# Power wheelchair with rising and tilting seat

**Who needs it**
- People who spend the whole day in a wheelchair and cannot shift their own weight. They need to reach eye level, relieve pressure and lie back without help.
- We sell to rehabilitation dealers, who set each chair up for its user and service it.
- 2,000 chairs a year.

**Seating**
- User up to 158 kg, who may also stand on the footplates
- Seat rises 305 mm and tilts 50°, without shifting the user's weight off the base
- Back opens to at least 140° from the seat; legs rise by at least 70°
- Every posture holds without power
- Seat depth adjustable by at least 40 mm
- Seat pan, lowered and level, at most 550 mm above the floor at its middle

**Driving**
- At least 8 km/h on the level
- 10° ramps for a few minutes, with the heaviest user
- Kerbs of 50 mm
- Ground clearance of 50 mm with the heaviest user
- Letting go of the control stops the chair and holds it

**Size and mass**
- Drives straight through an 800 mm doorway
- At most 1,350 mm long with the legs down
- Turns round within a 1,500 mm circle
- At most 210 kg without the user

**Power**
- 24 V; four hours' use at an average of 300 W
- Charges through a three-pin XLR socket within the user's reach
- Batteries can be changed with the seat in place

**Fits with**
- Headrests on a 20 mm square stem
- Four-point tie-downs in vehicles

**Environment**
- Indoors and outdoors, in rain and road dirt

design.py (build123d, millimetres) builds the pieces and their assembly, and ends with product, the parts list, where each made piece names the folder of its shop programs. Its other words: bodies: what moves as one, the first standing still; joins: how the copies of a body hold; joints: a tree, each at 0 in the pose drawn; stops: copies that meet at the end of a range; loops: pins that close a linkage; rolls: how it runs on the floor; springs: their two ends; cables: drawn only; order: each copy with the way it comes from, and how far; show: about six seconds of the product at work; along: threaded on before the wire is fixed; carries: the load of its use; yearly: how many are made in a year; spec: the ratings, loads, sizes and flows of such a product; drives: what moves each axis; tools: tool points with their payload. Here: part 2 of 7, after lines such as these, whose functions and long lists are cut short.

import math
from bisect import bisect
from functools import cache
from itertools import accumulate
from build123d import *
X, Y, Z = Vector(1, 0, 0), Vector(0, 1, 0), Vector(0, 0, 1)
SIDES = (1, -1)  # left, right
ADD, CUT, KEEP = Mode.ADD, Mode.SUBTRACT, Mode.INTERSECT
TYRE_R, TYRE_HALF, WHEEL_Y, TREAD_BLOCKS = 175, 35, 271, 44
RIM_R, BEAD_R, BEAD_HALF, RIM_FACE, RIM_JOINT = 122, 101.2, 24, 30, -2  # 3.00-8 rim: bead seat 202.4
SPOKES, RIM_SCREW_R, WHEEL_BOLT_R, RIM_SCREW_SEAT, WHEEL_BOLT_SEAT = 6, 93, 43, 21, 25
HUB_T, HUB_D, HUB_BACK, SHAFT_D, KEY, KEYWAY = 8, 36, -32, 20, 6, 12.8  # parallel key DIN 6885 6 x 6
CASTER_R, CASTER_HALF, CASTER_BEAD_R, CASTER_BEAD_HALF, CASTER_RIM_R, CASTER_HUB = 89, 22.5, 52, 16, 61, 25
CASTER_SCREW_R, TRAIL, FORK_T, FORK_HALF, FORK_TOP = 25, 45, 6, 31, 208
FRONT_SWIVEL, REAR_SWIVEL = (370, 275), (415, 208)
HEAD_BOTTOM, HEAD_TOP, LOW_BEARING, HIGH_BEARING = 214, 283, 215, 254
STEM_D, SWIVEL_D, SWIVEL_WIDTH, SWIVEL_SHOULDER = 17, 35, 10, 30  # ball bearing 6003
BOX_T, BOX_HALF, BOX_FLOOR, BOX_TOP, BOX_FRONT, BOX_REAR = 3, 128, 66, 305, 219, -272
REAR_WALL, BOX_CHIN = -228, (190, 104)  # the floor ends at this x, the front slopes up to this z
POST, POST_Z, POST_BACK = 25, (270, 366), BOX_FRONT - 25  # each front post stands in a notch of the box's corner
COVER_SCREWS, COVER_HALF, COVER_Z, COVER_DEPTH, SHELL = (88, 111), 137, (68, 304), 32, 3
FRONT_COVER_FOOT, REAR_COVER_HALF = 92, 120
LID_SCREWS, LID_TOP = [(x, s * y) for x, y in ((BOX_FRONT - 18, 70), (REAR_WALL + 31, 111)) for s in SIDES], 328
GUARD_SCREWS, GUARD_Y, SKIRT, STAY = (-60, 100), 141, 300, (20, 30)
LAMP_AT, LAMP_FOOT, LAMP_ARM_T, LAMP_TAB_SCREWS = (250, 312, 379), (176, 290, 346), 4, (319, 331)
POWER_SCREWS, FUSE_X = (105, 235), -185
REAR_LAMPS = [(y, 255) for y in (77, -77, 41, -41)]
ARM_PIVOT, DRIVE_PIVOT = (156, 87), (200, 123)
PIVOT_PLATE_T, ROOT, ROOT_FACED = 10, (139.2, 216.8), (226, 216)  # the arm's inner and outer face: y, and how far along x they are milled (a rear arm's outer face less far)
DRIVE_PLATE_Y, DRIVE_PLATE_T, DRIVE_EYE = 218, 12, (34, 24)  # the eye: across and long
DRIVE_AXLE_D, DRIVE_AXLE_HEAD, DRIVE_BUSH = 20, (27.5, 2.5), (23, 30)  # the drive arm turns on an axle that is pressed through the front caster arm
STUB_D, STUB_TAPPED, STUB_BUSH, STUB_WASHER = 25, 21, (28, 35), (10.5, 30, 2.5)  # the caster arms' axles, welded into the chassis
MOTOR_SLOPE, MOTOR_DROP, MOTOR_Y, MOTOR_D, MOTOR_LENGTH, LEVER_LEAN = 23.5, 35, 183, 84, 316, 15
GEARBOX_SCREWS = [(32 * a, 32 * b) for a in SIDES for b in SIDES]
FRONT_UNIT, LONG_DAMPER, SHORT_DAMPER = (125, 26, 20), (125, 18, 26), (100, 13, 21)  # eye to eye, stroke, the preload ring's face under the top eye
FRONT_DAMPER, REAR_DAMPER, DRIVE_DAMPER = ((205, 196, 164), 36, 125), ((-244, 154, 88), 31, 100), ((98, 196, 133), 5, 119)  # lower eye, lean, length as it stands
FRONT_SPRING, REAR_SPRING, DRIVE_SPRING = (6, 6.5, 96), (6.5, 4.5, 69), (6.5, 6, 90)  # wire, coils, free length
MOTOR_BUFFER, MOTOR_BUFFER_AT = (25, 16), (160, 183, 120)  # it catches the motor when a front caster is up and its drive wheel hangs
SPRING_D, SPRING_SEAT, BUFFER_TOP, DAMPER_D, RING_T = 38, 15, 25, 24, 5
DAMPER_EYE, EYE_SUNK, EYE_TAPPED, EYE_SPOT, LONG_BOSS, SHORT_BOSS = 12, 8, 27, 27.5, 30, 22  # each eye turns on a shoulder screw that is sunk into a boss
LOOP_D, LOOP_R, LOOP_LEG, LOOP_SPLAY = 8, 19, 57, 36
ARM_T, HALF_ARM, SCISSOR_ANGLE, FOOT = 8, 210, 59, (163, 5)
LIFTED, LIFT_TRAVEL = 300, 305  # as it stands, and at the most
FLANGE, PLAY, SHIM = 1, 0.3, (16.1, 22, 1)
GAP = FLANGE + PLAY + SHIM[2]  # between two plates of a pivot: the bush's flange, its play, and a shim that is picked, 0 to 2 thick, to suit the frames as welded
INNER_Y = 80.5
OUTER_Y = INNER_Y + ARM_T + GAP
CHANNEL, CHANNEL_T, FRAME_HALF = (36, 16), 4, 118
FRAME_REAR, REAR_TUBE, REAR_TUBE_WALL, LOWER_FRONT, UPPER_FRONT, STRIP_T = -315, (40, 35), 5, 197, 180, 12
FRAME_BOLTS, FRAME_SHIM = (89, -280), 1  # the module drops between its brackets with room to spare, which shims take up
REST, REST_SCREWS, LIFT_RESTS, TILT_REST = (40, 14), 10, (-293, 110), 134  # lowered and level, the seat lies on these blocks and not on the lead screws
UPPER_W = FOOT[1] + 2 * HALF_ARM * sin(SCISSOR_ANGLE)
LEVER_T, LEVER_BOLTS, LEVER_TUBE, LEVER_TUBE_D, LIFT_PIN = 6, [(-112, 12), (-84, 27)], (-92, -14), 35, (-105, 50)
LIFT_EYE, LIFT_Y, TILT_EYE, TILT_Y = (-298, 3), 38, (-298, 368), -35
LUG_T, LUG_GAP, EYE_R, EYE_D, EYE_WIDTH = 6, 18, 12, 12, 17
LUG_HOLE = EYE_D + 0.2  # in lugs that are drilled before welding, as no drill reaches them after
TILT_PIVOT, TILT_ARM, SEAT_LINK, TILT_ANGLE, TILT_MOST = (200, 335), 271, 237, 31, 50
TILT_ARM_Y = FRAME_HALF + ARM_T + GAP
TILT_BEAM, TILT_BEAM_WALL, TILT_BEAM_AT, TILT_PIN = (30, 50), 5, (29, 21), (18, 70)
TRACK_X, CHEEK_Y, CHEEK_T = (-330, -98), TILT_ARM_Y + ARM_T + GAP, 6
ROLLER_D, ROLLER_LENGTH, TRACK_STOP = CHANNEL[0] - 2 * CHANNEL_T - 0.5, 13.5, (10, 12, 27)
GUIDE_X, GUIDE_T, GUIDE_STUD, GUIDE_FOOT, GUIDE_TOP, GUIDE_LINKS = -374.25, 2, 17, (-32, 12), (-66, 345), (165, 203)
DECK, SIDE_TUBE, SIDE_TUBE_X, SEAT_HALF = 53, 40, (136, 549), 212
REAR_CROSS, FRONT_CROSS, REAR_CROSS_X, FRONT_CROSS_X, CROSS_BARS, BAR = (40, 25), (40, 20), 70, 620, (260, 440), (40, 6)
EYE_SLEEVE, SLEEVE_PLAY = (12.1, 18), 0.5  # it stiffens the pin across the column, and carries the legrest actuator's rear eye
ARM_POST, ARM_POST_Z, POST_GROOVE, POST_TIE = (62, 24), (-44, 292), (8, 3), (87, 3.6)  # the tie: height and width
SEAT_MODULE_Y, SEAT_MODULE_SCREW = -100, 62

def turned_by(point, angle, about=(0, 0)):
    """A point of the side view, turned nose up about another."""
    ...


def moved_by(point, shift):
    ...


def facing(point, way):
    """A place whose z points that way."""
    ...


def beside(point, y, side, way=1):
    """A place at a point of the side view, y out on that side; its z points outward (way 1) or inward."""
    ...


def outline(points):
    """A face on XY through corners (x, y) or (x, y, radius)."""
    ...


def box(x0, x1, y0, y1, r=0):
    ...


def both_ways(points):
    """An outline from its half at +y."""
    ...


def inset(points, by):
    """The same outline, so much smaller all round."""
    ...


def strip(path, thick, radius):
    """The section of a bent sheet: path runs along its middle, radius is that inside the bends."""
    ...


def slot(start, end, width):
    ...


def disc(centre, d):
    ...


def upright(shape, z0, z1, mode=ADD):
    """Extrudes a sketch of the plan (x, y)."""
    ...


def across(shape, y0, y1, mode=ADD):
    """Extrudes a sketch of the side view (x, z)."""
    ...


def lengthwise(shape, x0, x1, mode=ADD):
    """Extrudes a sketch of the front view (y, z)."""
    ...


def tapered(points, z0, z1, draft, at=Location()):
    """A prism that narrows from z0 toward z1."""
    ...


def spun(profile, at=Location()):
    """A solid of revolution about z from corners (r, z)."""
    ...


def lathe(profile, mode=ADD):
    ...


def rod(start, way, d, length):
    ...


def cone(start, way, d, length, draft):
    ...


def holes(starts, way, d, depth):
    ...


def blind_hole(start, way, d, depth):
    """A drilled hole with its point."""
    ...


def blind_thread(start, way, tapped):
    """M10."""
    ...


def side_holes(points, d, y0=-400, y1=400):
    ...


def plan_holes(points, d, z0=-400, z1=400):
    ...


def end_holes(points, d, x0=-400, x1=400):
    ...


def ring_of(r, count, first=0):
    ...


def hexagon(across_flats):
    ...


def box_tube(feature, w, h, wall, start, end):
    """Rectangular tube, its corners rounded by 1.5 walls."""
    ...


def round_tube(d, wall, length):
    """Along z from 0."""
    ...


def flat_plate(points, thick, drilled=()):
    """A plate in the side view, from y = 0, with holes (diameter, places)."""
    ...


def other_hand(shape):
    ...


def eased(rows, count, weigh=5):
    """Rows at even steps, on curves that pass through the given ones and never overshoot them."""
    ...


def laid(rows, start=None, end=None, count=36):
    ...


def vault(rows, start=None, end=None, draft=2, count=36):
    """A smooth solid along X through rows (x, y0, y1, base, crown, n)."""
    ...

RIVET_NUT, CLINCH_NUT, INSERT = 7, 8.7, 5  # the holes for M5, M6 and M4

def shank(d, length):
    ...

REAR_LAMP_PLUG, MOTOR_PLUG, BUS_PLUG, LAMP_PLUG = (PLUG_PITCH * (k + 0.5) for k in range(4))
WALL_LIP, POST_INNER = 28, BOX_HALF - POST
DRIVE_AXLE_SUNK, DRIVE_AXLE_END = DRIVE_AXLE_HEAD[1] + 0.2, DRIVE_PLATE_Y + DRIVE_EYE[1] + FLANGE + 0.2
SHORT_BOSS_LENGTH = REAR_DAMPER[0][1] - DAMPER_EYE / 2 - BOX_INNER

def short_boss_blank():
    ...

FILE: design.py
def make_short_damper_boss():
    with BuildPart() as part:
        add(short_boss_blank())
        holes([(0, 0, SHORT_BOSS_LENGTH)], -Z, EYE_D, EYE_SUNK)
    return part.part


def damper_eye(way):
    half = DAMPER_EYE / 2 - 0.15
    across(disc((0, 0), 20), -half, half)
    across(box(-7, 7, 0, 12 * way), -half, half)
    side_holes([(0, 0)], EYE_D + 0.05)


DAMPER_CAP, PISTON = 14, 8


def damper_body(length, stroke, _):
    """It hangs from its eye. The piston meets its cap at full length."""
    r, end = DAMPER_D / 2, BUFFER_TOP + stroke - length
    floor, roof = end + DAMPER_CAP, end + DAMPER_CAP + PISTON + stroke + 3
    with BuildPart() as part:
        lathe([(0, -12), (r - 1, -12), (r, -13), (r, end + 1), (r - 1, end), (4.05, end), (4.05, floor), (9.05, floor), (9.05, roof), (0, roof)])
        damper_eye(-1)
    return part.part


def damper_rod(_, stroke, __):
    """With the spring's lower seat and the piston."""
    r, piston = SPRING_D / 2 - 1, BUFFER_TOP + stroke + DAMPER_CAP
    with BuildPart() as part:
        lathe([(0, 12), (r, 12), (r, SPRING_SEAT), (12.2, SPRING_SEAT), (12.2, SPRING_SEAT + 2), (4, SPRING_SEAT + 2), (4, piston), (9, piston), (9, piston + PISTON), (0, piston + PISTON)])
        damper_eye(1)
    return part.part


def make_damper_buffer():
    with BuildPart() as part:
        lathe([(4, SPRING_SEAT + 2), (11, SPRING_SEAT + 2), (11, BUFFER_TOP, 2), (4, BUFFER_TOP)])
    return part.part


def make_motor_buffer():
    r, high = MOTOR_BUFFER[0] / 2, MOTOR_BUFFER[1]
    with BuildPart() as part:
        lathe([(0, high), (0.6 * r, high, 0.5 * r), (r, 2), (r, 0), *shank(6, 10)])
    return part.part


def fitted_length(damper, unit):
    return damper[2] - unit[2] - SPRING_SEAT


def make_front_spring():
    return round_tube(SPRING_D, FRONT_SPRING[0], fitted_length(FRONT_DAMPER, FRONT_UNIT))


def make_drive_spring():
    return round_tube(SPRING_D, DRIVE_SPRING[0], fitted_length(DRIVE_DAMPER, LONG_DAMPER))


def make_rear_spring():
    return round_tube(SPRING_D, REAR_SPRING[0], fitted_length(REAR_DAMPER, SHORT_DAMPER))


def make_mudguard_stay():
    middle, half = sum(GUARD_SCREWS) / 2, (GUARD_SCREWS[1] - GUARD_SCREWS[0]) / 2
    with BuildPart() as part:
        lengthwise([(0, 0), (STAY[0], 0), (STAY[0], 3), (3, 3), (3, STAY[1]), (0, STAY[1])], -half - 12, half + 12)
        side_holes([(x - middle, GUARD_Y - BOX_HALF) for x in GUARD_SCREWS], RIVET_NUT)
    return part.part


def make_tie_down_loop():
    with BuildPart() as part:
        with BuildLine() as path:
            Line((0, -LOOP_R), (LOOP_LEG, -LOOP_R))
            ThreePointArc((LOOP_LEG, -LOOP_R), (LOOP_LEG + LOOP_R, 0), (LOOP_LEG, LOOP_R))
            Line((LOOP_LEG, LOOP_R), (0, LOOP_R))
        with BuildSketch(Plane((0, -LOOP_R, 0), z_dir=X)):
            Circle(LOOP_D / 2)
        sweep(path=path.wire())
    return part.part


# Covers


COVER_WELLS = [(COVER_SCREWS[1], s * COVER_SCREWS[0]) for s in SIDES]


def cover_wells():
    add([cone((*p, COVER_DEPTH - 1), -Z, 19, COVER_DEPTH - 1, 2) for p in COVER_WELLS])
    add([cone((*p, COVER_DEPTH), -Z, 14, COVER_DEPTH - SHELL, 2) for p in COVER_WELLS], mode=CUT)
    add([cone((*p, SHELL), -Z, 5.8, SHELL, 2) for p in COVER_WELLS], mode=CUT)


COVER_SECTION = [(0, COVER_HALF), (COVER_DEPTH, COVER_HALF - 1.7, 30), (COVER_DEPTH, 66, 60), (COVER_DEPTH - 4, 46, 90)]  # how far it stands off the box, y: a pillar each side of a sunk panel
COVER_TOP = [(256, 45), (260, 104), (266, 126), (277, COVER_HALF + 1)]  # height, y; the shroud's brow laps over it


def make_front_cover():
    """Its rim lies on z = 0; x is the height above the floor, y runs across."""
    outer = both_ways(COVER_SECTION)
    inner = [(-1 if k in (0, len(outer) - 1) else p[0], *p[1:]) for k, p in enumerate(inset(outer, SHELL))]
    with BuildPart() as part:
        for section, mode in ((outer, ADD), (inner, CUT)):
            lengthwise([(y, z, *r) for z, y, *r in section], FRONT_COVER_FOOT, COVER_Z[1], mode)
        upright(both_ways([*COVER_TOP, (COVER_Z[1] + 1, COVER_HALF + 1)]), 0, COVER_DEPTH + 1, CUT)
        cover_wells()
    return part.part


def make_rear_cover():
    """Its rim lies on z = 0; x is the height above the floor, y runs across."""
    rim = box(*COVER_Z, -REAR_COVER_HALF, REAR_COVER_HALF, 32)
    with BuildPart() as part:
        for wall, mode in ((0, ADD), (SHELL, CUT)):
            with BuildPart(mode=mode):
                with BuildSketch():
                    add(outline(inset(rim, wall)))
                extrude(amount=COVER_DEPTH - wall, taper=3)
                fillet(faces().sort_by(Axis.Z)[-1].edges(), 24 - wall)
        cover_wells()
        add([cone((z, y, COVER_DEPTH), -Z, 26, SHELL, 0.5) for y, z in REAR_LAMPS], mode=CUT)
    return part.part


def make_rear_lamp():
    with BuildPart() as part:
        lathe([(0, -12), (12.4, -12), (13.5, -SHELL - 0.6), (13.5, -SHELL), (12.9, -SHELL), (12.9, 0), (16.5, 0), (16.5, 3, 2), (8, 6, 12), (0, 6)])
    return part.part


def make_cover_spacer():
    length = REAR_WALL - BOX_REAR + 1
    with BuildPart() as part:
        upright(hexagon(10), 0, length)
        lathe([(0, 0), *shank(5, 10)])
        plan_holes([(0, 0)], 5, length - 12, length)
    return part.part


LID_NOTCH = (-262, 106)  # the bus and the lift's lead come up beside the power module, not over it


def make_battery_lid():
    hump, high = box(-198, 190, -100, 100, 22), LID_TOP - BOX_TOP
    with BuildPart() as part:
        upright(both_ways([(BOX_FRONT, POST_INNER - 1, 3), (POST_BACK - 3, POST_INNER - 1, 1), (POST_BACK - 3, 111, 3), (145, 111, 4), (128, BOX_HALF, 6), (-192, BOX_HALF, 3), (-196, 117, 2), (BOX_REAR - 14, 117, 6)]), 0, SHELL)
        for wall, mode in ((0, ADD), (SHELL, CUT)):
            with BuildPart(mode=mode):
                with BuildSketch():
                    add(outline(inset(hump, wall)))
                extrude(amount=high - wall, taper=8)
                fillet(faces().sort_by(Axis.Z)[-1].edges(), 8 - wall)
        plan_holes(LID_SCREWS, 5.8)
        for s in SIDES:
            upright(slot((LID_NOTCH[0], s * LID_NOTCH[1]), (LID_NOTCH[0], s * 130), 10), 0, SHELL, CUT)
    return part.part


# The shroud is one moulding: a brow across the front, which runs on into both mudguards. Its sections go from the middle round to the left rear.
# Outer edge x, y; inner end x, y; heights of the inner land, the crown and the edge; widths of the land and of the edge's roll
SHROUD = [
    (254, 0, 204, 0, 318, 318, 253, 10, 31),
    (254, 45, 204, 45, 318, 318, 255, 10, 31),
    (254, 80, 204, 80, 316, 316, 259, 10, 32),
    (254, 108, 204, 100, 310, 310, 264, 10, 30),
    (246, 131, 202, 110, 304, 304, 269, 10, 22),
    (231, 143, 200, 116, 303, 303, 274, 10, 17),
    (216, 153, 196, 119, 303, 303, 282, 12, 16),
    (205, 178, 190, 120, 303, 304, 292, 20, 18),
    (190, 222, 180, 120, 303, 310, 301, 26, 20),
    (160, 268, 158, 120, 303, 318, 309, 30, 22),
    (125, 284, 125, 120, 303, 339, 330, 32, 22),
    (100, 285, 100, 120, 303, 359, 350, 32, 22),
    (50, 285, 50, 120, 303, 379, 370, 32, 22),
    (0, 285, 0, 120, 303, 384, 375, 32, 22),
    (-50, 285, -50, 120, 303, 377, 368, 32, 22),
    (-95, 283, -95, 120, 303, 358, 349, 32, 22),
    (-112, 270, -112, 120, 303, 346, 337, 32, 22),
]
SHROUD_LIP, SHROUD_PLAY = 1.2, 0.5  # the upright band round its edge, and its room round the box


def shroud_sections():
    """Each section as a function that gives its curves so far under the skin, and the way that it points."""
    rows = eased(SHROUD[:9], 15, 2)[:-1] + eased(SHROUD[8:], 15, 2)
    for k, (x, y, x0, y0, skirt, crown, edge, land, roll) in enumerate(rows):
        before, after = rows[max(k - 1, 0)], rows[min(k + 1, len(rows) - 1)]
        steep = math.hypot(1, (after[5] - before[5]) / math.dist(before[:2], after[:2]))
        wide, out = math.dist((x, y), (x0, y0)), Vector(x - x0, y - y0).normalized()

        def curves(under, x0=x0, y0=y0):
            at = lambda *spots: [Vector(x0, y0, z) + out * u for u, z in spots]
            low, high, rise, rim = skirt - under, crown - under * steep, wide - roll - land, wide - under
            shift = under * math.tanh((crown - skirt) / rise)
            climb = at((land, low), (land + 0.5 * rise + shift, low), (land + 0.4 * rise + shift, high), (wide - roll, high))
            turn = at((wide - roll, high), (rim - 0.42 * (roll - under), high), (rim - 0.07 * roll, edge + 0.62 * (high - edge)), (rim, edge - 0.5 * SHROUD_LIP * (under > 0) - 0.5 * SHROUD_LIP * (under == SHELL)))
            return [Edge.make_line(*at((0, low), (land, low))), Edge.make_bezier(*climb), Edge.make_bezier(*turn)]

        yield curves, out


def make_shroud():
    sections = []
    for curves, _ in shroud_sections():
        top, under = curves(0), curves(SHELL)
        lip = [top[-1] @ 1, top[-1] @ 1 - Z * SHROUD_LIP, under[-1] @ 1]
        sections.append(Wire([*top, Edge.make_line(*lip[:2]), Edge.make_line(*lip[1:]), *under[::-1], Edge.make_line(under[0] @ 0, top[0] @ 0)]))
    with BuildPart() as part:
        add(Solid.make_loft(sections))
        upright(box(BOX_REAR, BOX_FRONT + SHROUD_PLAY, -BOX_HALF - SHROUD_PLAY, BOX_HALF + SHROUD_PLAY, 1), 200, 400, CUT)
        plan_holes([(x, GUARD_Y) for x in GUARD_SCREWS], 5.8)
        mirror(about=Plane.XZ)
    return part.part


POST_X = POST_BACK + POST / 2


def lamp_bracket(side):
    """Its tab is screwed to the post's outer face."""
    (x, y, top), t = LAMP_FOOT, LAMP_ARM_T
    plan = [(POST_X + 12, BOX_HALF), (POST_X + 12, BOX_HALF + 22, 20), (x + 9, y - 30, 40), (x + 9, y + 10, 8), (x - 9, y + 10, 8), (x - 9, y - 40, 40), (POST_X - 12, BOX_HALF + 22, 20), (POST_X - 12, BOX_HALF)]
    with BuildPart() as part:
        lengthwise(strip([(side * (BOX_HALF + t / 2), LAMP_TAB_SCREWS[0] - 7), (side * (BOX_HALF + t / 2), top - t / 2), (side * (y + 11), top - t / 2)], t, t), x - 10, POST_X + 13)
        upright([(p[0], side * p[1], *p[2:]) for p in plan], 300, 400, KEEP)
        side_holes([(POST_X, z) for z in LAMP_TAB_SCREWS], 5.5)
        plan_holes([(x, side * y)], 5.5)
    return part.part


def make_left_lamp_bracket():
    return lamp_bracket(1)


def make_right_lamp_bracket():
    return lamp_bracket(-1)


LAMP_EYES = [(LAMP_AT[0], LAMP_AT[1], 25), (LAMP_AT[0] + 2, LAMP_AT[1] - 43, 19)]  # headlamp, indicator: x, y, radius


@cache
def make_left_lamp():
    with BuildPart() as part:
        for x, y, r in LAMP_EYES:
            add(spun([(0, 0), (r, 0), (r, -2 * r, 3.4 * r), (0.3 * r, -3.2 * r, 0.25 * r), (0, -3.2 * r)], facing((x, y, LAMP_AT[2]), X)))
        upright(box(LAMP_FOOT[0] - 8, 225, LAMP_FOOT[1] - 22, LAMP_FOOT[1] + 16, 7), LAMP_FOOT[2] + 20, LAMP_AT[2] + 2)
        add(rod(LAMP_FOOT, Z, 15, 21))
        saddle = [(9.1, 0), (9.1, -3), (11, -3), (11, 3)]  # it sits astride the bracket, so that the lamp can't turn
        across([(LAMP_FOOT[0] + s * u, LAMP_FOOT[2] + v) for s in SIDES for u, v in saddle[::s]], LAMP_FOOT[1] - 5, LAMP_FOOT[1] + 5)
        (x, y, r), outer = LAMP_EYES[1], LAMP_EYES[0]
        lengthwise(box(y, outer[1], LAMP_AT[2] - 8, LAMP_AT[2] + 14, 2), x - 36, x - 10)  # the web between the two
        add(spun([(r - 1.5, 0), (r + 1, 0), (r + 1, -7), (r - 1.5, -7)], facing((x, y, LAMP_AT[2]), X)), mode=CUT)  # the indicator's bezel
        holes([LAMP_FOOT], Z, 5, 15)
    return part.part


def make_right_lamp():
    return other_hand(make_left_lamp())


def make_headlamp_lens():
    """A flat ring round a raised, domed middle."""
    r = LAMP_EYES[0][2] - 1
    with BuildPart() as part:
        lathe([(0, 0), (r, 0), (r, 4), (r - 2, 4), (r - 2, 3), (12, 3), (10, 1), (7, 5.5, 9), (0, 5.5)])
    return part.part


def make_indicator_lens():
    """With a bead over each of its diodes."""
    r = LAMP_EYES[1][2] - 2
    with BuildPart() as part:
        lathe([(0, 0), (r, 0), (r, 3.5, 1.5), (0, 3.5)])
        add([cone((*p, 3.5), Z, 7, 1.2, 50) for p in [(0, 0), *ring_of(10, 6)]])
    return part.part


def electronic_module(half, high, deep, screw_y, plugs):
    """Its back lies on z = 0; x runs across, y is up; each plug is at x, on the lower (-1) or upper edge."""
    with BuildPart() as part:
        upright(box(-half, half, -high / 2, high / 2, 8), 0, deep)
        fillet(faces().sort_by(Axis.Z)[-1].edges(), 4)
        upright(slot((-screw_y, 0), (screw_y, 0), 18), 0, 4)
        plan_holes([(s * screw_y, 0) for s in SIDES], 5.5)
        for x, edge in plugs:
            upright(box(x - 11, x + 11, edge * high / 2, edge * (high / 2 + 14), 2), 12, deep - 8)
    return part.part


SEAT_PLUG = 24


def make_power_module():
    """All eight plugs point down, out of the wet."""
    return electronic_module(95, 90, 42, POWER_SCREWS[0], [(s * y, -1) for y in (REAR_LAMP_PLUG, MOTOR_PLUG, BUS_PLUG, LAMP_PLUG) for s in SIDES])


def make_seat_module():
    return electronic_module(52, 40, 32, SEAT_MODULE_SCREW, [(k * SEAT_PLUG, edge) for k, edge in ((-1.5, -1), (-0.5, -1), (0.5, -1), (1.5, -1), (-1, 1), (0, 1), (1, 1))])


FUSE_FOOT = 6


def make_fuse_holder():
    with BuildPart() as part:
        upright(box(-30, 30, -11, 11, 4), 0, 20)
        plan_holes([(0, 0)], 5.5)
        plan_holes([(0, 0)], 11, FUSE_FOOT, 20)
    return part.part


# Caster arms: x points outward from the drive axle. Rows: x, inner side, outer side, lower edge, top, fullness

FRONT_ARM = [(126, 136, 220, 64, 150, 6), (175, 136, 220, 64, 151, 6), (205, 136, 220, 72, 156, 6), (228, 146, 215, 92, 180, 5), (250, 162, 215, 134, 220, 4), (275, 180, 229, 178, 253, 3.6), (305, 204, 253, 205, 275, 3.6), (335, 229, 281, 214, 284, 4.5), (362, 246, 301, 214, 286, 6), (397, 248, 302, 214, 286, 6)]
REAR_ARM = [(126, 136, 220, 64, 118, 6), (175, 136, 220, 64, 123, 6), (206, 136, 220, 65, 133, 6), (238, 184, 238, 73, 146, 4.5), (264, 209, 256, 90, 176, 4), (289, 228, 268, 121, 212, 3.6), (315, 229, 270, 162, 246, 3.6), (350, 223, 265, 201, 273, 4), (383, 198, 249, 214, 284, 5), (408, 181, 236, 214, 286, 6), (442, 181, 235, 214, 286, 6)]
ARM_ENDS = dict(start=(42, "y"), end=(27, "z"))
ARM_WALL, SWIVEL_SEAT = 9, SWIVEL_D - 0.02  # the seat is N7
SEAT_FLOAT = 0.2  # a spacer sets the second bearing of a pair, which stands so far off its shoulder


def arm_data(front):
    """Rows, swivel, the middle of the face that the damper's eye lies on, and the way that this face looks."""
    (x, y, z), look = (FRONT_DAMPER[0], Y) if front else (REAR_DAMPER[0], -Y)
    return FRONT_ARM if front else REAR_ARM, FRONT_SWIVEL if front else REAR_SWIVEL, Vector(abs(x), y, z) - look * DAMPER_EYE / 2, look


def damper_lug(side_view, y0, y1):
    """Its ends are drafted."""
    low = side_view[0][1]
    return Solid.extrude(Plane.XZ * outline(side_view), Y * 300) & Solid.extrude(Plane.YZ * outline([(y0, low), (y1, low), (y1 - 2.5, low + 50), (y0 + 2.5, low + 50)]), X * 300)


@cache
def arm_casting(front):
    rows, swivel, (ex, ey, ez), _ = arm_data(front)
    skin, room, foot = laid(rows, **ARM_ENDS), [], rows[0][3]
    for before, (x, y0, y1, base, top, n), after in zip(skin, skin[1:], skin[2:]):
        y0_wall, y1_wall, _, top_wall = (ARM_WALL * math.hypot(1, (v - u) / (after[0] - before[0])) for u, v in zip(before[1:5], after[1:5]))
        cheek = min(max(8 - (x - 190) / 4, 0), 8)  # thicker where the bushes sit
        if 160 < x < swivel[0] - 33:
            room.append((x, y0 + y0_wall + cheek - 2, y1 - y1_wall - cheek + 2, base - 30, top - 1.2 * top_wall, n))
    room = [(136, *room[0][1:]), *room[1:-1], (swivel[0] - 25, *room[-1][1:])]
    with BuildPart() as part:
        add(skin_solid := vault(rows, **ARM_ENDS))
        if front:
            add(damper_lug([(ex - 14, ez - 24), (ex + 24, ez - 24), (ex + 24, ez + 5), (ex + 6, ez + 11), (ex - 10.5, ez + 11, 11)], ey - 37, ey + 3.5))
        else:
            add(damper_lug([(ex - 34, foot), (ex - 6, ez - 17, 30), (ex + 12.5, ez - 7), (ex + 12.5, ez + 11, 11), (ex - 32, ez + 11)], ey - 3, ey + 48))
        add(vault(room, start=(30, "y"), end=(12, "dome"), draft=2.5, count=48), mode=CUT)
        if not front:
            add(tapered(box(ex - 6, ex + 6, ey + 26, ey + 80), ez + 60, ez - 9, 1.5) & skin_solid)  # a rib behind the lug
        add(cone((*swivel, HEAD_BOTTOM - 1), Z, SWIVEL_SHOULDER - 2, 60, 2), mode=CUT)
    return part.part

@cache
def caster_arm(front):
    _, swivel, eye_face, look = arm_data(front)
    with BuildPart() as part:
        add(arm_casting(front))
        across(box(110, ROOT_FACED[0], 50, 170), ROOT[0] - 10, ROOT[0], CUT)
        across(box(110, ROOT_FACED[not front], 50, 170), ROOT[1], ROOT[1] + 20, CUT)
        upright(disc(swivel, 140), HEAD_TOP, HEAD_TOP + 10, CUT)
        plan_holes([swivel], SWIVEL_SHOULDER)
        plan_holes([swivel], SWIVEL_SEAT, HEAD_BOTTOM - 5, LOW_BEARING + SWIVEL_WIDTH)
        plan_holes([swivel], SWIVEL_SEAT, HIGH_BEARING - SEAT_FLOAT, HEAD_TOP)
        side_holes([ARM_PIVOT], STUB_BUSH[0])
        if front:
            side_holes([DRIVE_PIVOT], DRIVE_AXLE_D)
            side_holes([DRIVE_PIVOT], DRIVE_AXLE_HEAD[0], ROOT[0], ROOT[0] + DRIVE_AXLE_SUNK)
        else:
            holes([MOTOR_BUFFER_AT], Z, EYE_SPOT, 10)
            holes([MOTOR_BUFFER_AT], -Z, 6, 16)
        holes([eye_face], look, EYE_SPOT, 40)
        holes([eye_face], -look, EYE_D, EYE_SUNK)
        blind_thread(eye_face, -look, EYE_TAPPED)
    return part.part


def make_front_left_arm():
    return caster_arm(True)


def make_front_right_arm():
    return other_hand(caster_arm(True))


def make_rear_left_arm():
    return other_hand(caster_arm(False))


def make_rear_right_arm():
    return caster_arm(False)


def make_swivel_cap():
    """Its soft skirt is 0.6 larger than the bore."""
    r = SWIVEL_D / 2 + 0.3
    with BuildPart() as part:
        lathe([(0, 2.6), (19.4, 2.6, 2), (19.5, 0), (r + 0.05, 0), (r - 0.1, -7), (r - 0.8, -8), (r - 2, -8), (r - 2.2, 0.4), (0, 0.4)])
    return part.part


def make_fork():
    y, top = FORK_HALF + FORK_T / 2, FORK_TOP - FORK_T / 2
    with BuildPart() as part:
        lengthwise(strip([(y, 70), (y, top - 22), (16, top), (-16, top), (-y, top - 22), (-y, 70)], FORK_T, FORK_T), -30, 80)
        across([(-22, 215), (-22, 150, 60), (TRAIL - 5, CASTER_R - 25, 14), (TRAIL + 23, CASTER_R - 10, 14), (22, 165, 20), (22, 215)], -50, 50, KEEP)
        side_holes([(TRAIL, CASTER_R)], 8.4)
        plan_holes([(0, 0)], 16.2)
    return part.part


STEM_THREAD = (HIGH_BEARING + SWIVEL_WIDTH + 1.5, HEAD_TOP - 1.5)


def make_caster_stem():
    r, (thread, top) = STEM_D / 2, STEM_THREAD
    seat = thread - 3
    with BuildPart() as part:
        lathe([(0, FORK_TOP - FORK_T), (8, FORK_TOP - FORK_T), (8, FORK_TOP), (11.2, FORK_TOP), (11.2, LOW_BEARING), (r, LOW_BEARING), (r, seat - 0.5), (r - 0.5, seat), (4.8, seat), (4.8, thread), (6, thread), (6, top - 1), (5, top), (0, top)])
    return part.part


CASTER_SEAT = 21.92  # bored, for a 608 bearing pressed into plastic


def caster_rim_moulding():
    """Half a rim: it meets its twin on z = 0."""
    with BuildPart() as part:
        lathe([(CASTER_BEAD_R - 0.3, 0), (CASTER_BEAD_R, CASTER_BEAD_HALF), (CASTER_RIM_R, CASTER_BEAD_HALF), (CASTER_RIM_R - 0.1, 19, 1.5), (49.3, 19, 2), (49, 12, 1), (42.4, 12, 1.5), (42, 3, 1.5), (14.4, 3, 1.5), (14, CASTER_HUB, 1), (10.5, CASTER_HUB), (10.4, CASTER_HUB - 7), (9.6, CASTER_HUB - 7), (9.9, 0)])
        lathe([(44.8, 0), (49, 0), (48.7, 9), (45.1, 9)], CUT)
        add([cone((*p, 3), Z, 8.6, 9, 1) for p in ring_of(CASTER_SCREW_R, 2, 135)])
        plan_holes(ring_of(CASTER_SCREW_R, 2, 135), 3.4)
        plan_holes(ring_of(CASTER_SCREW_R, 2, 45), 4.6)
    return part.part


def make_caster_rim():
    with BuildPart() as part:
        add(caster_rim_moulding())
        plan_holes([(0, 0)], CASTER_SEAT, CASTER_HUB - 7 - SEAT_FLOAT, CASTER_HUB)
    return part.part


def make_caster_tyre():
    """Its bead is 0.5 tight on the rim, and 1 wider than the rim's halves draw it."""
    crown = lambda z: CASTER_R - z * z / 62
    ribs = [p for z in (3.5, 10, 16) for p in ((crown(z - 0.7), z - 0.7), (crown(z) - 2, z), (crown(z + 0.7), z + 0.7))]
    half = [(CASTER_R, 0), *ribs, (78, CASTER_HALF, 9), (68, CASTER_HALF, 9), (CASTER_RIM_R + 0.5, 18), (CASTER_RIM_R + 0.5, CASTER_BEAD_HALF + 0.5), (CASTER_BEAD_R - 0.5, CASTER_BEAD_HALF + 0.5)]
    with BuildPart() as part:
        lathe(both_ways(half))
    return part.part


def make_stem_spacer():
    return round_tube(22, 2.3, HIGH_BEARING - LOW_BEARING - SWIVEL_WIDTH)


def make_bearing_spacer():
    return round_tube(12, 1.8, 2 * (CASTER_HUB - 7))


def make_axle_spacer():
    return round_tube(12, 1.8, FORK_HALF - CASTER_HUB)


# Drive


LOOP_AT, FORGE_DRAFT, FORGE_STOCK = (182, 263), 6, 1
# The drive arm in the side view: the web that carries the gearbox, and the leg that rises from the eye to the head with the tie-down loop; then the leg's thickness by height
DRIVE_WEB = [(200, 130), (186, 226, 10), (172, 262, 6), (152, 262, 6), (134, 218, 30), (50, 212, 30), (8, 244, 40), (-62, 205, 40), (-46, 116, 40), (40, 114, 40), (116, 112, 22), (126, 168, 24), (156, 174, 16), (186, 136)]
DRIVE_LEG = [(184, 128), (208, 128), (193, 225, 20), (LOOP_AT[0], 238, 10), (LOOP_AT[0], 288, 5), (152, 288, 8), (146, 268, 10), (168, 226, 30), (170, 185, 60)]
DRIVE_LEG_T = [(20, 120), (20, 150, 80), (24, 200, 80), (32, 230, 5), (18, 242, 6), (18, 300)]
GEARBOX_HOLES, GEARBOX_SPIGOT = [moved_by(turned_by(p, -MOTOR_SLOPE), (0, TYRE_R)) for p in GEARBOX_SCREWS], 42


@cache
def drive_arm_forging():
    """Its flat inner face lies just under y = 0."""
    rising = lambda points, thick: tapered(points, FORGE_STOCK, -thick, FORGE_DRAFT, Plane.XZ.location)
    web, leg = rising(DRIVE_WEB, DRIVE_PLATE_T), rising(DRIVE_LEG, 33) & Solid.extrude(Plane.YZ * outline([(-5, 300), (-5, 120), *DRIVE_LEG_T]), X * 300)
    with BuildPart() as part:
        add(web.chamfer(1.5, None, web.faces().sort_by(Axis.Y)[-1].edges()))
        add(leg)
        add(spun([(0, -FORGE_STOCK), (DRIVE_EYE[0] / 2 + 1.5, -FORGE_STOCK), (DRIVE_EYE[0] / 2 - 1, DRIVE_EYE[1] + FORGE_STOCK, 1.5), (0, DRIVE_EYE[1] + FORGE_STOCK)], beside(DRIVE_PIVOT, 0, 1)))
    return part.part


@cache
def make_left_drive_arm():
    with BuildPart() as part:
        add(drive_arm_forging())
        across(box(-100, 250, 90, 300), -2 * FORGE_STOCK, 0, CUT)
        across(disc(DRIVE_PIVOT, 50), DRIVE_EYE[1], DRIVE_EYE[1] + 2 * FORGE_STOCK, CUT)
        side_holes([DRIVE_PIVOT], DRIVE_BUSH[0])
        side_holes([DRIVE_DAMPER[0][::2]], SHORT_BOSS + 0.2)
        side_holes([(0, TYRE_R)], GEARBOX_SPIGOT)
        side_holes(GEARBOX_HOLES, 9)
    return part.part


def make_right_drive_arm():
    return other_hand(make_left_drive_arm())


@cache
def make_left_gearmotor():
    """The axle is the y axis; the motor points along -x. Four brush caps stand between four fields of cooling ribs."""
    along, caps = facing((0, MOTOR_Y, -MOTOR_DROP), -X), range(-35, 325, 90)
    r = MOTOR_D / 2
    with BuildPart() as part:
        across(disc((0, 0), 110), 146, DRIVE_PLATE_Y)
        add(spun([(0, -8), (30, -8, 8), (32, 78), (r - 1, 78), (r - 1, 92), (r - 2, 92), (r - 2, 212), (r, 212), (r, 274), (r - 1, 274), (r - 2, MOTOR_LENGTH, 6), (0, MOTOR_LENGTH)], along))
        add([along * Rot(0, 0, a + 27 + 7.2 * k) * Solid.make_box(5, 2.8, 54, Plane((r - 3, -1.4, 216))) for a in caps for k in range(6)], mode=CUT)
        add([along * Rot(0, 0, a) * spun([(0, 0), (15, 0), (15, r + 2), (12, r + 2), (12, r + 1), (0, r + 1)], facing((0, 0, 250), X)) for a in caps])
        add([along * Rot(0, 0, a) * Solid.make_box(2, 2, 18, Plane((r - 0.5, -1, 241))) for a in caps], mode=CUT)  # the brush caps' slots
        add(rod((0, DRIVE_PLATE_Y, 0), Y, GEARBOX_SPIGOT - 0.2, 5))
        side_holes([(0, 0)], 25.2, 160, 230)
        side_holes(GEARBOX_SCREWS, 8, DRIVE_PLATE_Y - 18, DRIVE_PLATE_Y)
    return part.part


def make_right_gearmotor():
    return other_hand(make_left_gearmotor())


def make_freewheel_lever():
    with BuildPart() as part:
        add(rod((0, 0, 0), Z, 16, 5))
        upright(slot((0, 0), (26, 0), 14), 5, 11)
        across([(22, 5, 2), (35, 5, 3), (35, 21, 4), (24, 21, 4)], -8, 8)
    return part.part


def make_output_shaft():
    with BuildPart() as part:
        lathe([(0, 160.2 - WHEEL_Y), (12.5, 160.2 - WHEEL_Y), (12.5, HUB_BACK), (SHAFT_D / 2 - 0.01, HUB_BACK), (SHAFT_D / 2 - 0.01, HUB_T - 1), (6, HUB_T - 1), (6, 24), (5, 25), (0, 25)])
        upright(box(6, SHAFT_D / 2 + 2.5, 0.01 - KEY / 2, KEY / 2 - 0.01), HUB_BACK + 4, HUB_T - 5)
    return part.part


def make_hub():
    with BuildPart() as part:
        lathe([(SHAFT_D / 2, HUB_BACK), (HUB_D / 2 - 1, HUB_BACK), (HUB_D / 2, HUB_BACK + 1), (HUB_D / 2, HUB_T - 1), (HUB_D / 2 - 1, HUB_T), (SHAFT_D / 2, HUB_T)])
        upright(box(0, KEYWAY, -KEY / 2, KEY / 2), HUB_BACK, HUB_T, CUT)
    return part.part


WHEEL_BOLTS, RIM_SCREWS = ring_of(WHEEL_BOLT_R, 3, 60), ring_of(RIM_SCREW_R, SPOKES)


def make_hub_flange():
    with BuildPart() as part:
        upright([(*p, 15) for p in ring_of(WHEEL_BOLT_R + 30, 3, 60)], 0, HUB_T)
        plan_holes([(0, 0)], HUB_D + 0.2)
        plan_holes(WHEEL_BOLTS, 8)
    return part.part


RIM_WINDOW, WINDOW_FOOT = [(50, 0, 13), (84, -36, 4), (96, -17, 40), (96, 17, 40), (84, 36, 4)], 12
RIM_WINDOWS = [Rot(0, 0, 30 + 360 * k / SPOKES) for k in range(SPOKES)]


def make_outer_rim():
    with BuildPart() as part:
        lathe([(0, RIM_FACE + 2), (40, RIM_FACE + 2, 200), (104, RIM_FACE - 2), (107, RIM_FACE), (RIM_R - 0.3, RIM_FACE - 1, 2), (RIM_R, BEAD_HALF), (BEAD_R, BEAD_HALF), (BEAD_R - 0.8, RIM_JOINT), (96.6, RIM_JOINT), (95.4, 23, 1), (40, RIM_FACE - 2, 200), (0, RIM_FACE - 2)])
        add([tapered(inset(RIM_WINDOW, -3.8), 28, WINDOW_FOOT, 8, at) & rod((0, 0, 0), Z, 196, 28) for at in RIM_WINDOWS])
        add([cone((*p, 24.5), -Z, 16, 24.5 - RIM_JOINT, 2) & cone((0, 0, BEAD_HALF), -Z, 2 * BEAD_R - 1, 26, 1.7) for p in RIM_SCREWS])
        add([cone((*p, RIM_FACE - 1), -Z, 27, RIM_FACE - 1 - HUB_T, 8) for p in WHEEL_BOLTS])
        add([tapered(inset(RIM_WINDOW, -1), RIM_FACE + 3, WINDOW_FOOT, 8, at) for at in RIM_WINDOWS], mode=CUT)
        add([cone((*p, RIM_FACE - 3), Z, 17, 3, 8) for p in RIM_SCREWS])
        add([cone((*p, RIM_FACE + 3), -Z, 11.5, RIM_FACE + 3 - RIM_SCREW_SEAT, 3) for p in RIM_SCREWS], mode=CUT)
        add([cone((*p, RIM_FACE + 3), -Z, 20.5, RIM_FACE + 3 - WHEEL_BOLT_SEAT, 4) for p in WHEEL_BOLTS], mode=CUT)
        add([cone((*p, RIM_SCREW_SEAT), -Z, 7.2, RIM_SCREW_SEAT - RIM_JOINT, 2) for p in RIM_SCREWS], mode=CUT)
        add([cone((*p, WHEEL_BOLT_SEAT), -Z, 10.2, WHEEL_BOLT_SEAT - HUB_T, 2.4) for p in WHEEL_BOLTS], mode=CUT)
    return part.part


INNER_LIP = RIM_JOINT - 6


def inner_rim_casting():
    with BuildPart() as part:
        lathe([(86, RIM_JOINT), (BEAD_R - 0.8, RIM_JOINT), (BEAD_R, -BEAD_HALF), (RIM_R, -BEAD_HALF), (RIM_R - 0.3, -BEAD_HALF - 4, 2), (97.6, -BEAD_HALF - 4, 3), (96.6, INNER_LIP, 1), (85.6, INNER_LIP)])
    return part.part


def make_inner_rim():
    with BuildPart() as part:
        add(inner_rim_casting())
        plan_holes(RIM_SCREWS, 5, RIM_JOINT - 30, RIM_JOINT)
    return part.part


def make_drive_tyre():
    """Its bead is 1 tight on the rim, and 2 wider than the rim's screws draw it: that grip carries the torque."""
    crown = lambda z: TYRE_R - z * z / 110
    ribs = [p for z in (6, 17) for p in ((crown(z - 1.3), z - 1.3), (crown(z) - 4, z - 1), (crown(z) - 4, z + 1), (crown(z + 1.3), z + 1.3))]
    half = [(TYRE_R, 0), *ribs, (crown(31), 31, 5), (148, TYRE_HALF + 0.4, 40), (133, 33), (132.5, 34), (131, 33.8), (130.5, 32.5), (127, 32, 6), (RIM_R + 0.6, 28), (RIM_R + 0.6, BEAD_HALF + 1), (BEAD_R - 1, BEAD_HALF + 1)]
    groove = Solid.extrude(Plane.XZ.offset(-2) * outline([(TYRE_R - 3.4, 7), (TYRE_R + 2, 7), (TYRE_R + 2, 38), (154, 38), (163, 27)]), -Y * 4)
    notch = Solid.extrude(Plane.XZ.offset(-1.5) * outline([(166, 26), (TYRE_R, 26), (TYRE_R, 38), (154, 38)]), -Y * 3)  # in each block's shoulder
    with BuildPart() as part:
        lathe(both_ways(half))
        add([Rot(flip, 0, 360 * (k + flip / 360 + on) / TREAD_BLOCKS) * cut for cut, on in ((groove, 0), (notch, 0.5)) for flip in (0, 180) for k in range(TREAD_BLOCKS)], mode=CUT)
    return part.part


# Pivots: a pin with a thin wide head runs in a flanged bush in one plate. It sits in a reamed seat of the next, which takes the shear; its thread only draws the shoulder home

PIN_D, PIN_HEAD, PIN_SOCKET = 16, (28, 3), (8, 6)
SPIGOT_D, SPIGOT, PIN_SUNK = 12, 5.5, 8


def pivot_pin(length, thread, run, neck, run_out, spigot=0, socket=True):
    """The head's underside is z = 0; the shoulder lies at length, and the thread ends in a neck."""
    r, high, t, end = PIN_HEAD[0] / 2, PIN_HEAD[1], thread / 2, length + spigot
    step = [(SPIGOT_D / 2 - 0.02, -length), (SPIGOT_D / 2 - 0.02, 0.4 - end), (SPIGOT_D / 2 - 0.42, -end)] if spigot else []
    with BuildPart() as part:
        lathe([(0, high), (r - 0.5, high), (r, high - 0.5), (r, 0), (PIN_D / 2 - 0.02, 0), (PIN_D / 2 - 0.02, 0.4 - length), (PIN_D / 2 - 0.42, -length), *step, (neck / 2, -end), (neck / 2, -end - run_out), (t, -end - run_out), (t, 1 - length - run), (t - 1, -length - run), (0, -length - run)])
        plan_holes(ring_of(11, 2), 3)
        if socket:
            upright(hexagon(PIN_SOCKET[0]), high - PIN_SOCKET[1], high, CUT)
    return part.part


PIN_LENGTH = ARM_T + GAP + PLAY + SHIM[2]  # its head stays clear of the plate with the thickest shim
PIN_THREAD, MAIN_PIN_THREAD, PIN_NECK, PIN_RUN_OUT, ROLLED_BLANK, PIN_WASHER = 16, 14, 8.2, 1.5, 9.03, (10.5, 20, 2)


def make_pivot_pin():
    return pivot_pin(PIN_LENGTH, 10, PIN_THREAD, PIN_NECK, PIN_RUN_OUT, SPIGOT)


def make_main_pivot_pin():
    """For the scissor's foot and the tilt's nose, which take the actuators' thrust: its whole shank is sunk into its seat."""
    return pivot_pin(PIN_LENGTH + PIN_SUNK, 10, MAIN_PIN_THREAD, PIN_NECK, PIN_RUN_OUT)


DISC_SPRING, STICK_SPRING = (16.3, 31.5, 1.9), (10.2, 20, 1.2)  # DIN 2093 A 31.5 and A 20, pressed nearly flat
CLAMP_WALL, ARMREST_THREAD = 20, 20
ARMREST_PIN_LENGTH = DISC_SPRING[2] + ARM_POST[1] + 2 * FLANGE + CLAMP_WALL - 1.5


def make_armrest_pin():
    """Its shank reaches into the clamp's wall; the nut behind the wall sets the disc spring's force."""
    return pivot_pin(ARMREST_PIN_LENGTH, 12, ARMREST_THREAD, 9.6, 3, socket=False)


AXLE_D, AXLE_HEAD, AXLE_SCREWS = 12, (30, 3), (10.5, -10.5)


def axle_profile(length):
    """A roller's pin from z = 0, with the flange by which two screws hold it."""
    r, (head, high) = AXLE_D / 2 - 0.03, AXLE_HEAD
    return [(0, -high), (head / 2, -high), (head / 2, 0), (r, 0), (r, length - 0.8), (r - 0.8, length), (0, length)]


def roller_pin(length):
    with BuildPart() as part:
        lathe(axle_profile(length))
        plan_holes([(x, 0) for x in AXLE_SCREWS], 4.5)
    return part.part


def axle_holes(x):
    return [(AXLE_D, [(x, 0)]), (4, [(x + off, 0) for off in AXLE_SCREWS])]


def make_long_roller_pin():
    return roller_pin(30)


def make_short_roller_pin():
    return roller_pin(20)


def make_roller_boss():
    """It carries the inner arm's pin out to its roller."""
    return round_tube(24, (24 - AXLE_D) / 2, OUTER_Y - INNER_Y)


WEB_Y = FRAME_HALF - CHANNEL_T


BOSS_LENGTH, BOSS_NECK, BOSS_SUNK = WEB_Y - OUTER_Y - ARM_T - GAP, 16, SPIGOT + 0.5


def pivot_boss_blank():
    """Its neck stands in the channel's web."""
    r, top = BOSS_NECK / 2, BOSS_LENGTH + CHANNEL_T - 0.2
    with BuildPart() as part:
        lathe([(5, 0), (11.5, 0), (12, 0.5), (12, BOSS_LENGTH - 0.5), (11.5, BOSS_LENGTH), (r, BOSS_LENGTH), (r, top - 0.5), (r - 0.5, top), (5, top)])
    return part.part


def make_pivot_boss():
    with BuildPart() as part:
        add(pivot_boss_blank())
        plan_holes([(0, 0)], SPIGOT_D, 0, BOSS_SUNK)
    return part.part


FOOT_BLOCK = (50, 25)


def make_foot_block():
    """It lies in the channel and hands the actuator's thrust to the front strip."""
    front = LOWER_FRONT - FOOT[0]
    with BuildPart() as part:
        across(box(front - FOOT_BLOCK[0], front, -FOOT_BLOCK[1] / 2, FOOT_BLOCK[1] / 2), 0, WEB_Y - OUTER_Y)
        side_holes([(0, 0)], 10)
        side_holes([(0, 0)], PIN_D, 0, PIN_SUNK)
    return part.part


def make_roller():
    r = ROLLER_D / 2
    with BuildPart() as part:
        lathe([(6.05, 0), (r - 0.6, 0), (r, 0.6), (r, ROLLER_LENGTH - 0.6), (r - 0.6, ROLLER_LENGTH), (6.05, ROLLER_LENGTH)])
    return part.part


# Lift


REST_Y, REST_FLOOR = FRAME_HALF - CHANNEL[1] + REST[1] / 2, 8


def channel(x0, x1, bolts=(), rests=()):
    """Its back lies on z = 0 and it opens upward. Both flanges are tapped for the rests, so that it serves on either side."""
    half, deep, t = CHANNEL[0] / 2, CHANNEL[1], CHANNEL_T
    with BuildPart() as part:
        lengthwise([(-half, 0), (-half, deep), (t - half, deep), (t - half, t), (half - t, t), (half - t, deep), (half, deep), (half, 0)], x0, x1)
        if bolts:
            plan_holes([(x, 0) for x in bolts], 9)
        if rests:
            side_holes([(x + s * REST_SCREWS, FRAME_HALF - REST_Y) for x in rests for s in SIDES], 4)
            plan_holes([(FOOT[0], 0)], BOSS_NECK + 0.5)  # the way for the foot block's drill and tap, or the seat of the pivot boss
    return part.part


def make_lower_channel():
    return channel(FRAME_REAR, LOWER_FRONT, FRAME_BOLTS, LIFT_RESTS)


def make_upper_channel():
    return channel(FRAME_REAR, UPPER_FRONT, rests=[TILT_REST])


def rest_block(high):
    with BuildPart() as part:
        upright(box(-REST[0] / 2, REST[0] / 2, -REST[1] / 2, REST[1] / 2), 0, high)
        plan_holes([(s * REST_SCREWS, 0) for s in SIDES], 4.5)
        plan_holes([(s * REST_SCREWS, 0) for s in SIDES], 8.5, REST_FLOOR, high)
    return part.part


def make_lift_rest():
    return rest_block(round(UPPER_W - LIFTED - FOOT[1] - CHANNEL[0]))


def make_tilt_rest():
    return rest_block(DECK - BAR[1] - CHANNEL[0] / 2)


def make_tilt_track():
    return channel(*TRACK_X)


def make_track_stop():
    """It shuts the track's front end; the roller meets its face x = 0 at full tilt, before the actuator's stroke ends."""
    thick, deep, high = TRACK_STOP
    with BuildPart() as part:
        upright(box(0, thick, 0, deep), -high / 2, high / 2)
    return part.part


def make_frame_tube():
    with BuildPart() as part:
        box_tube(across, *REAR_TUBE, REAR_TUBE_WALL, -FRAME_HALF, FRAME_HALF)
    return part.part


def make_front_strip():
    with BuildPart() as part:
        lengthwise([(-FRAME_HALF, -13), (FRAME_HALF, -13), (FRAME_HALF, 15, 3), (50, 15, 6), (42, 10, 6), (-42, 10, 6), (-50, 15, 6), (-FRAME_HALF, 15, 3)], 0, STRIP_T)
    return part.part


def make_frame_lug():
    back = FRAME_REAR - LIFT_EYE[0]
    return flat_plate([(back, -11), (14, -13, 12), (14, 13, 12), (back, 11)], LUG_T, [(LUG_HOLE, [(0, 0)])])


def make_inner_arm():
    points = [(17, -16, 15), (-38, -18, 10), (-66, -6, 30), (-92, -6, 20), (-120, -14, 20), (-185, -16, 20), (-210, -27, 25), (-245, -13, 20), (-375, -18), (-436, -16, 15), (-436, 16, 15), (-387, 15), (-257, 27), (-195, 32), (-84, 48, 10), (17, 13, 15)]
    return flat_plate(points, ARM_T, [(18, [(0, 0), (-HALF_ARM, 0)]), *axle_holes(-2 * HALF_ARM), (10, LEVER_BOLTS)])


def make_outer_arm():
    points = [(17, 17, 15), (-53, 16), (-110, 25, 8), (-136, 16, 8), (-193, 28, 20), (-220, 24, 15), (-238, 10, 10), (-436, 17, 15), (-436, -16, 15), (-388, -18), (-185, -39, 40), (-86, -19, 20), (-48, -34, 20), (17, -17, 15)]
    return flat_plate(points, ARM_T, [(18, [(0, 0)]), (SPIGOT_D, [(-HALF_ARM, 0)]), *axle_holes(-2 * HALF_ARM)])


def make_inner_tie():
    return round_tube(18, 2, 2 * INNER_Y)


def make_outer_tie():
    return round_tube(18, 2, 2 * OUTER_Y)


def make_bridge():
    with BuildPart() as part:
        lengthwise(strip([(INNER_Y, 14), (30, 14), (2, -26), (-34, -26), (-58, 0), (-INNER_Y, 0)], 4, 5), -17, 17)
    return part.part


def make_lift_lever():
    """Its two bolts set it on the loose arm, to which it is then welded all round."""
    return flat_plate([(-128, 24, 12), (-70, 44, 12), (-62, 10, 15), (-52, -46, 14), (-100, -44, 25), (-126, -10, 20)], LEVER_T, [(10.5, LEVER_BOLTS), (10, [(-67, -33)])])


def make_lever_tube():
    return round_tube(LEVER_TUBE_D, 6, 2 * (INNER_Y - LEVER_T))


def make_lift_lug():
    with BuildPart() as part:
        across([(LIFT_PIN[0] - 13, LIFT_PIN[1] + 13, 12), (LIFT_PIN[0] + 15, LIFT_PIN[1] + 13, 12), (LEVER_TUBE[0] + 31, LEVER_TUBE[1] - 25, 24), (LEVER_TUBE[0] - 27, LEVER_TUBE[1] - 27, 24)], 0, LUG_T)
        side_holes([LEVER_TUBE], LEVER_TUBE_D + 0.3)
        side_holes([LIFT_PIN], LUG_HOLE)
    return part.part


def eye(x, bore=EYE_D):
    across(disc((x, 0), 2 * EYE_R + bore - EYE_D), -EYE_WIDTH / 2, EYE_WIDTH / 2)


def actuator_case(motor, tube_end, tube_d=34, neck=20, bore=EYE_D):
    """Along x from its rear eye. motor: corners (r, x) of what lies between the eye's neck and the tube."""
    with BuildPart() as part:
        eye(0, bore)
        across(box(0, neck, -9, 9), -EYE_WIDTH / 2, EYE_WIDTH / 2)
        add(spun([(0, neck), *motor, (tube_d / 2, motor[-1][1]), (tube_d / 2, tube_end - 2), (tube_d / 2 - 2, tube_end), (8.55, tube_end), (8.55, neck + 30), (0, neck + 30)], facing((0, 0, 0), X)))
        side_holes([(0, 0)], bore + 0.05)
    return part.part


def actuator_rod(length, inside):
    with BuildPart() as part:
        add(rod((length - inside, 0, 0), X, 17, inside - 22))
        across(box(length - 22, length, -8, 8), -EYE_WIDTH / 2, EYE_WIDTH / 2)
        eye(length)
        side_holes([(length, 0)], EYE_D + 0.05)
    return part.part


def make_lift_actuator():
    with BuildPart() as part:
        add(actuator_case([(21, 20), (21, 95, 3), (19, 100)], 300))
        add(spun([(0, 0), (17, 0), (17, 28), (33, 30, 2), (33, 44), (31, 44), (31, 92, 40), (22, 112, 6), (8, 112), (7, 122, 4), (0, 122)], facing((44, 0, 10), -Y)))
    return part.part


def make_tilt_actuator():
    return actuator_case([(12, 20), (12, 96), (27, 98, 4), (27, 205, 6), (19, 212)], 300)


def make_recline_actuator():
    return actuator_case([(20, 24, 4), (20, 120, 4), (16, 126)], 235, 30, 24)


def make_leg_actuator():
    return actuator_case([(20, 20, 4), (20, 120, 4), (17, 124)], 205, 32, bore=EYE_SLEEVE[1])


def make_slide_actuator():
    return actuator_case([(15, 20, 3), (15, 95, 3), (13, 98)], 225, 23)


# Tilt


def make_side_plate():
    x, z = TILT_PIVOT
    with BuildPart() as part:
        across([(-25, 345, 4), (-25, 389, 8), (104, 389, 8), (120, 368, 8), (178, 367, 12), (x + 8, z + 8), (x, z - 12), (165, 332, 20), (140, 325, 22), (105, 334, 30), (10, 345)], 0, ARM_T)
        across(disc(TILT_PIVOT, 26), 0, ARM_T)
        side_holes([TILT_PIVOT], PIN_D)
    return part.part


NOSE_BAR, NOSE_TAPPED, NOSE_DRILLED = 22, 17, 21


def make_nose_bar():
    with BuildPart() as part:
        upright(disc((0, 0), NOSE_BAR), -FRAME_HALF, FRAME_HALF)
        for s in SIDES:
            blind_hole((0, 0, s * FRAME_HALF), -Z * s, 8.5, NOSE_DRILLED)
            holes([(0, 0, s * FRAME_HALF)], -Z * s, 10, NOSE_TAPPED)
    return part.part


GUARD_X = GUIDE_X - 0.25 - GUIDE_T - GUIDE_STUD


def make_rear_guard():
    y, x = FRAME_HALF + 1, GUARD_X - 1
    with BuildPart() as part:
        upright(strip([(-335, y), (x, y), (x, -y), (-335, -y)], 2, 2), 320, 385)
        for s in SIDES:
            lengthwise(box(s * 112, s * 125, 310, 349), -400, -330, CUT)
        across([(-378, 386), (-334, 386), (-334, 372)], -130, 130, CUT)
    return part.part


def make_tilt_arm():
    return flat_plate([(43, 15, 8), (4, -23, 14), (-46, 4, 20), (-289, -22, 18), (-289, 18, 18), (-22, 59, 25), (9, 65, 8)], ARM_T, [(18, [(0, 0), (-TILT_ARM, 0)]), (9, [(-40, 24)])])


BEAM_SLOT, BEAM_DRAIN = (-88, 1, 9, 14), (-82, -14)  # the slot: y, its two centres, its width


def make_tilt_beam():
    with BuildPart() as part:
        box_tube(across, *TILT_BEAM, TILT_BEAM_WALL, -TILT_ARM_Y, TILT_ARM_Y)
        y, low, high, wide = BEAM_SLOT
        lengthwise(slot((y, low), (y, high), wide), 0, 20, CUT)
        end_holes([BEAM_DRAIN], 5, 0, 20)
    return part.part


def make_tilt_lug():
    back, top = TILT_BEAM_AT[0] - TILT_BEAM[0] / 2, TILT_BEAM_AT[1] + TILT_BEAM[1] / 2
    return flat_plate([(back, 14), (back, top), (back + 28, top), (TILT_PIN[0] + 12, TILT_PIN[1] + 12, 11), (TILT_PIN[0] - 13, TILT_PIN[1] + 12, 11), (back - 15, 40, 20)], LUG_T, [(LUG_HOLE, [TILT_PIN])])


def guide_link(length):
    """A channel for the cables: its web lies on z = 0, and the flanges stop short of the pivots."""
    with BuildPart() as part:
        lengthwise(strip([(18, 14), (18, GUIDE_T / 2), (-18, GUIDE_T / 2), (-18, 14)], GUIDE_T, GUIDE_T), 22, length - 22)
        upright(slot((0, 0), (length, 0), 26), 0, GUIDE_T)
        plan_holes([(0, 0)], 9.2)
        plan_holes([(length, 0)], 6.2)
    return part.part


def make_lower_guide_link():
    return guide_link(GUIDE_LINKS[0])
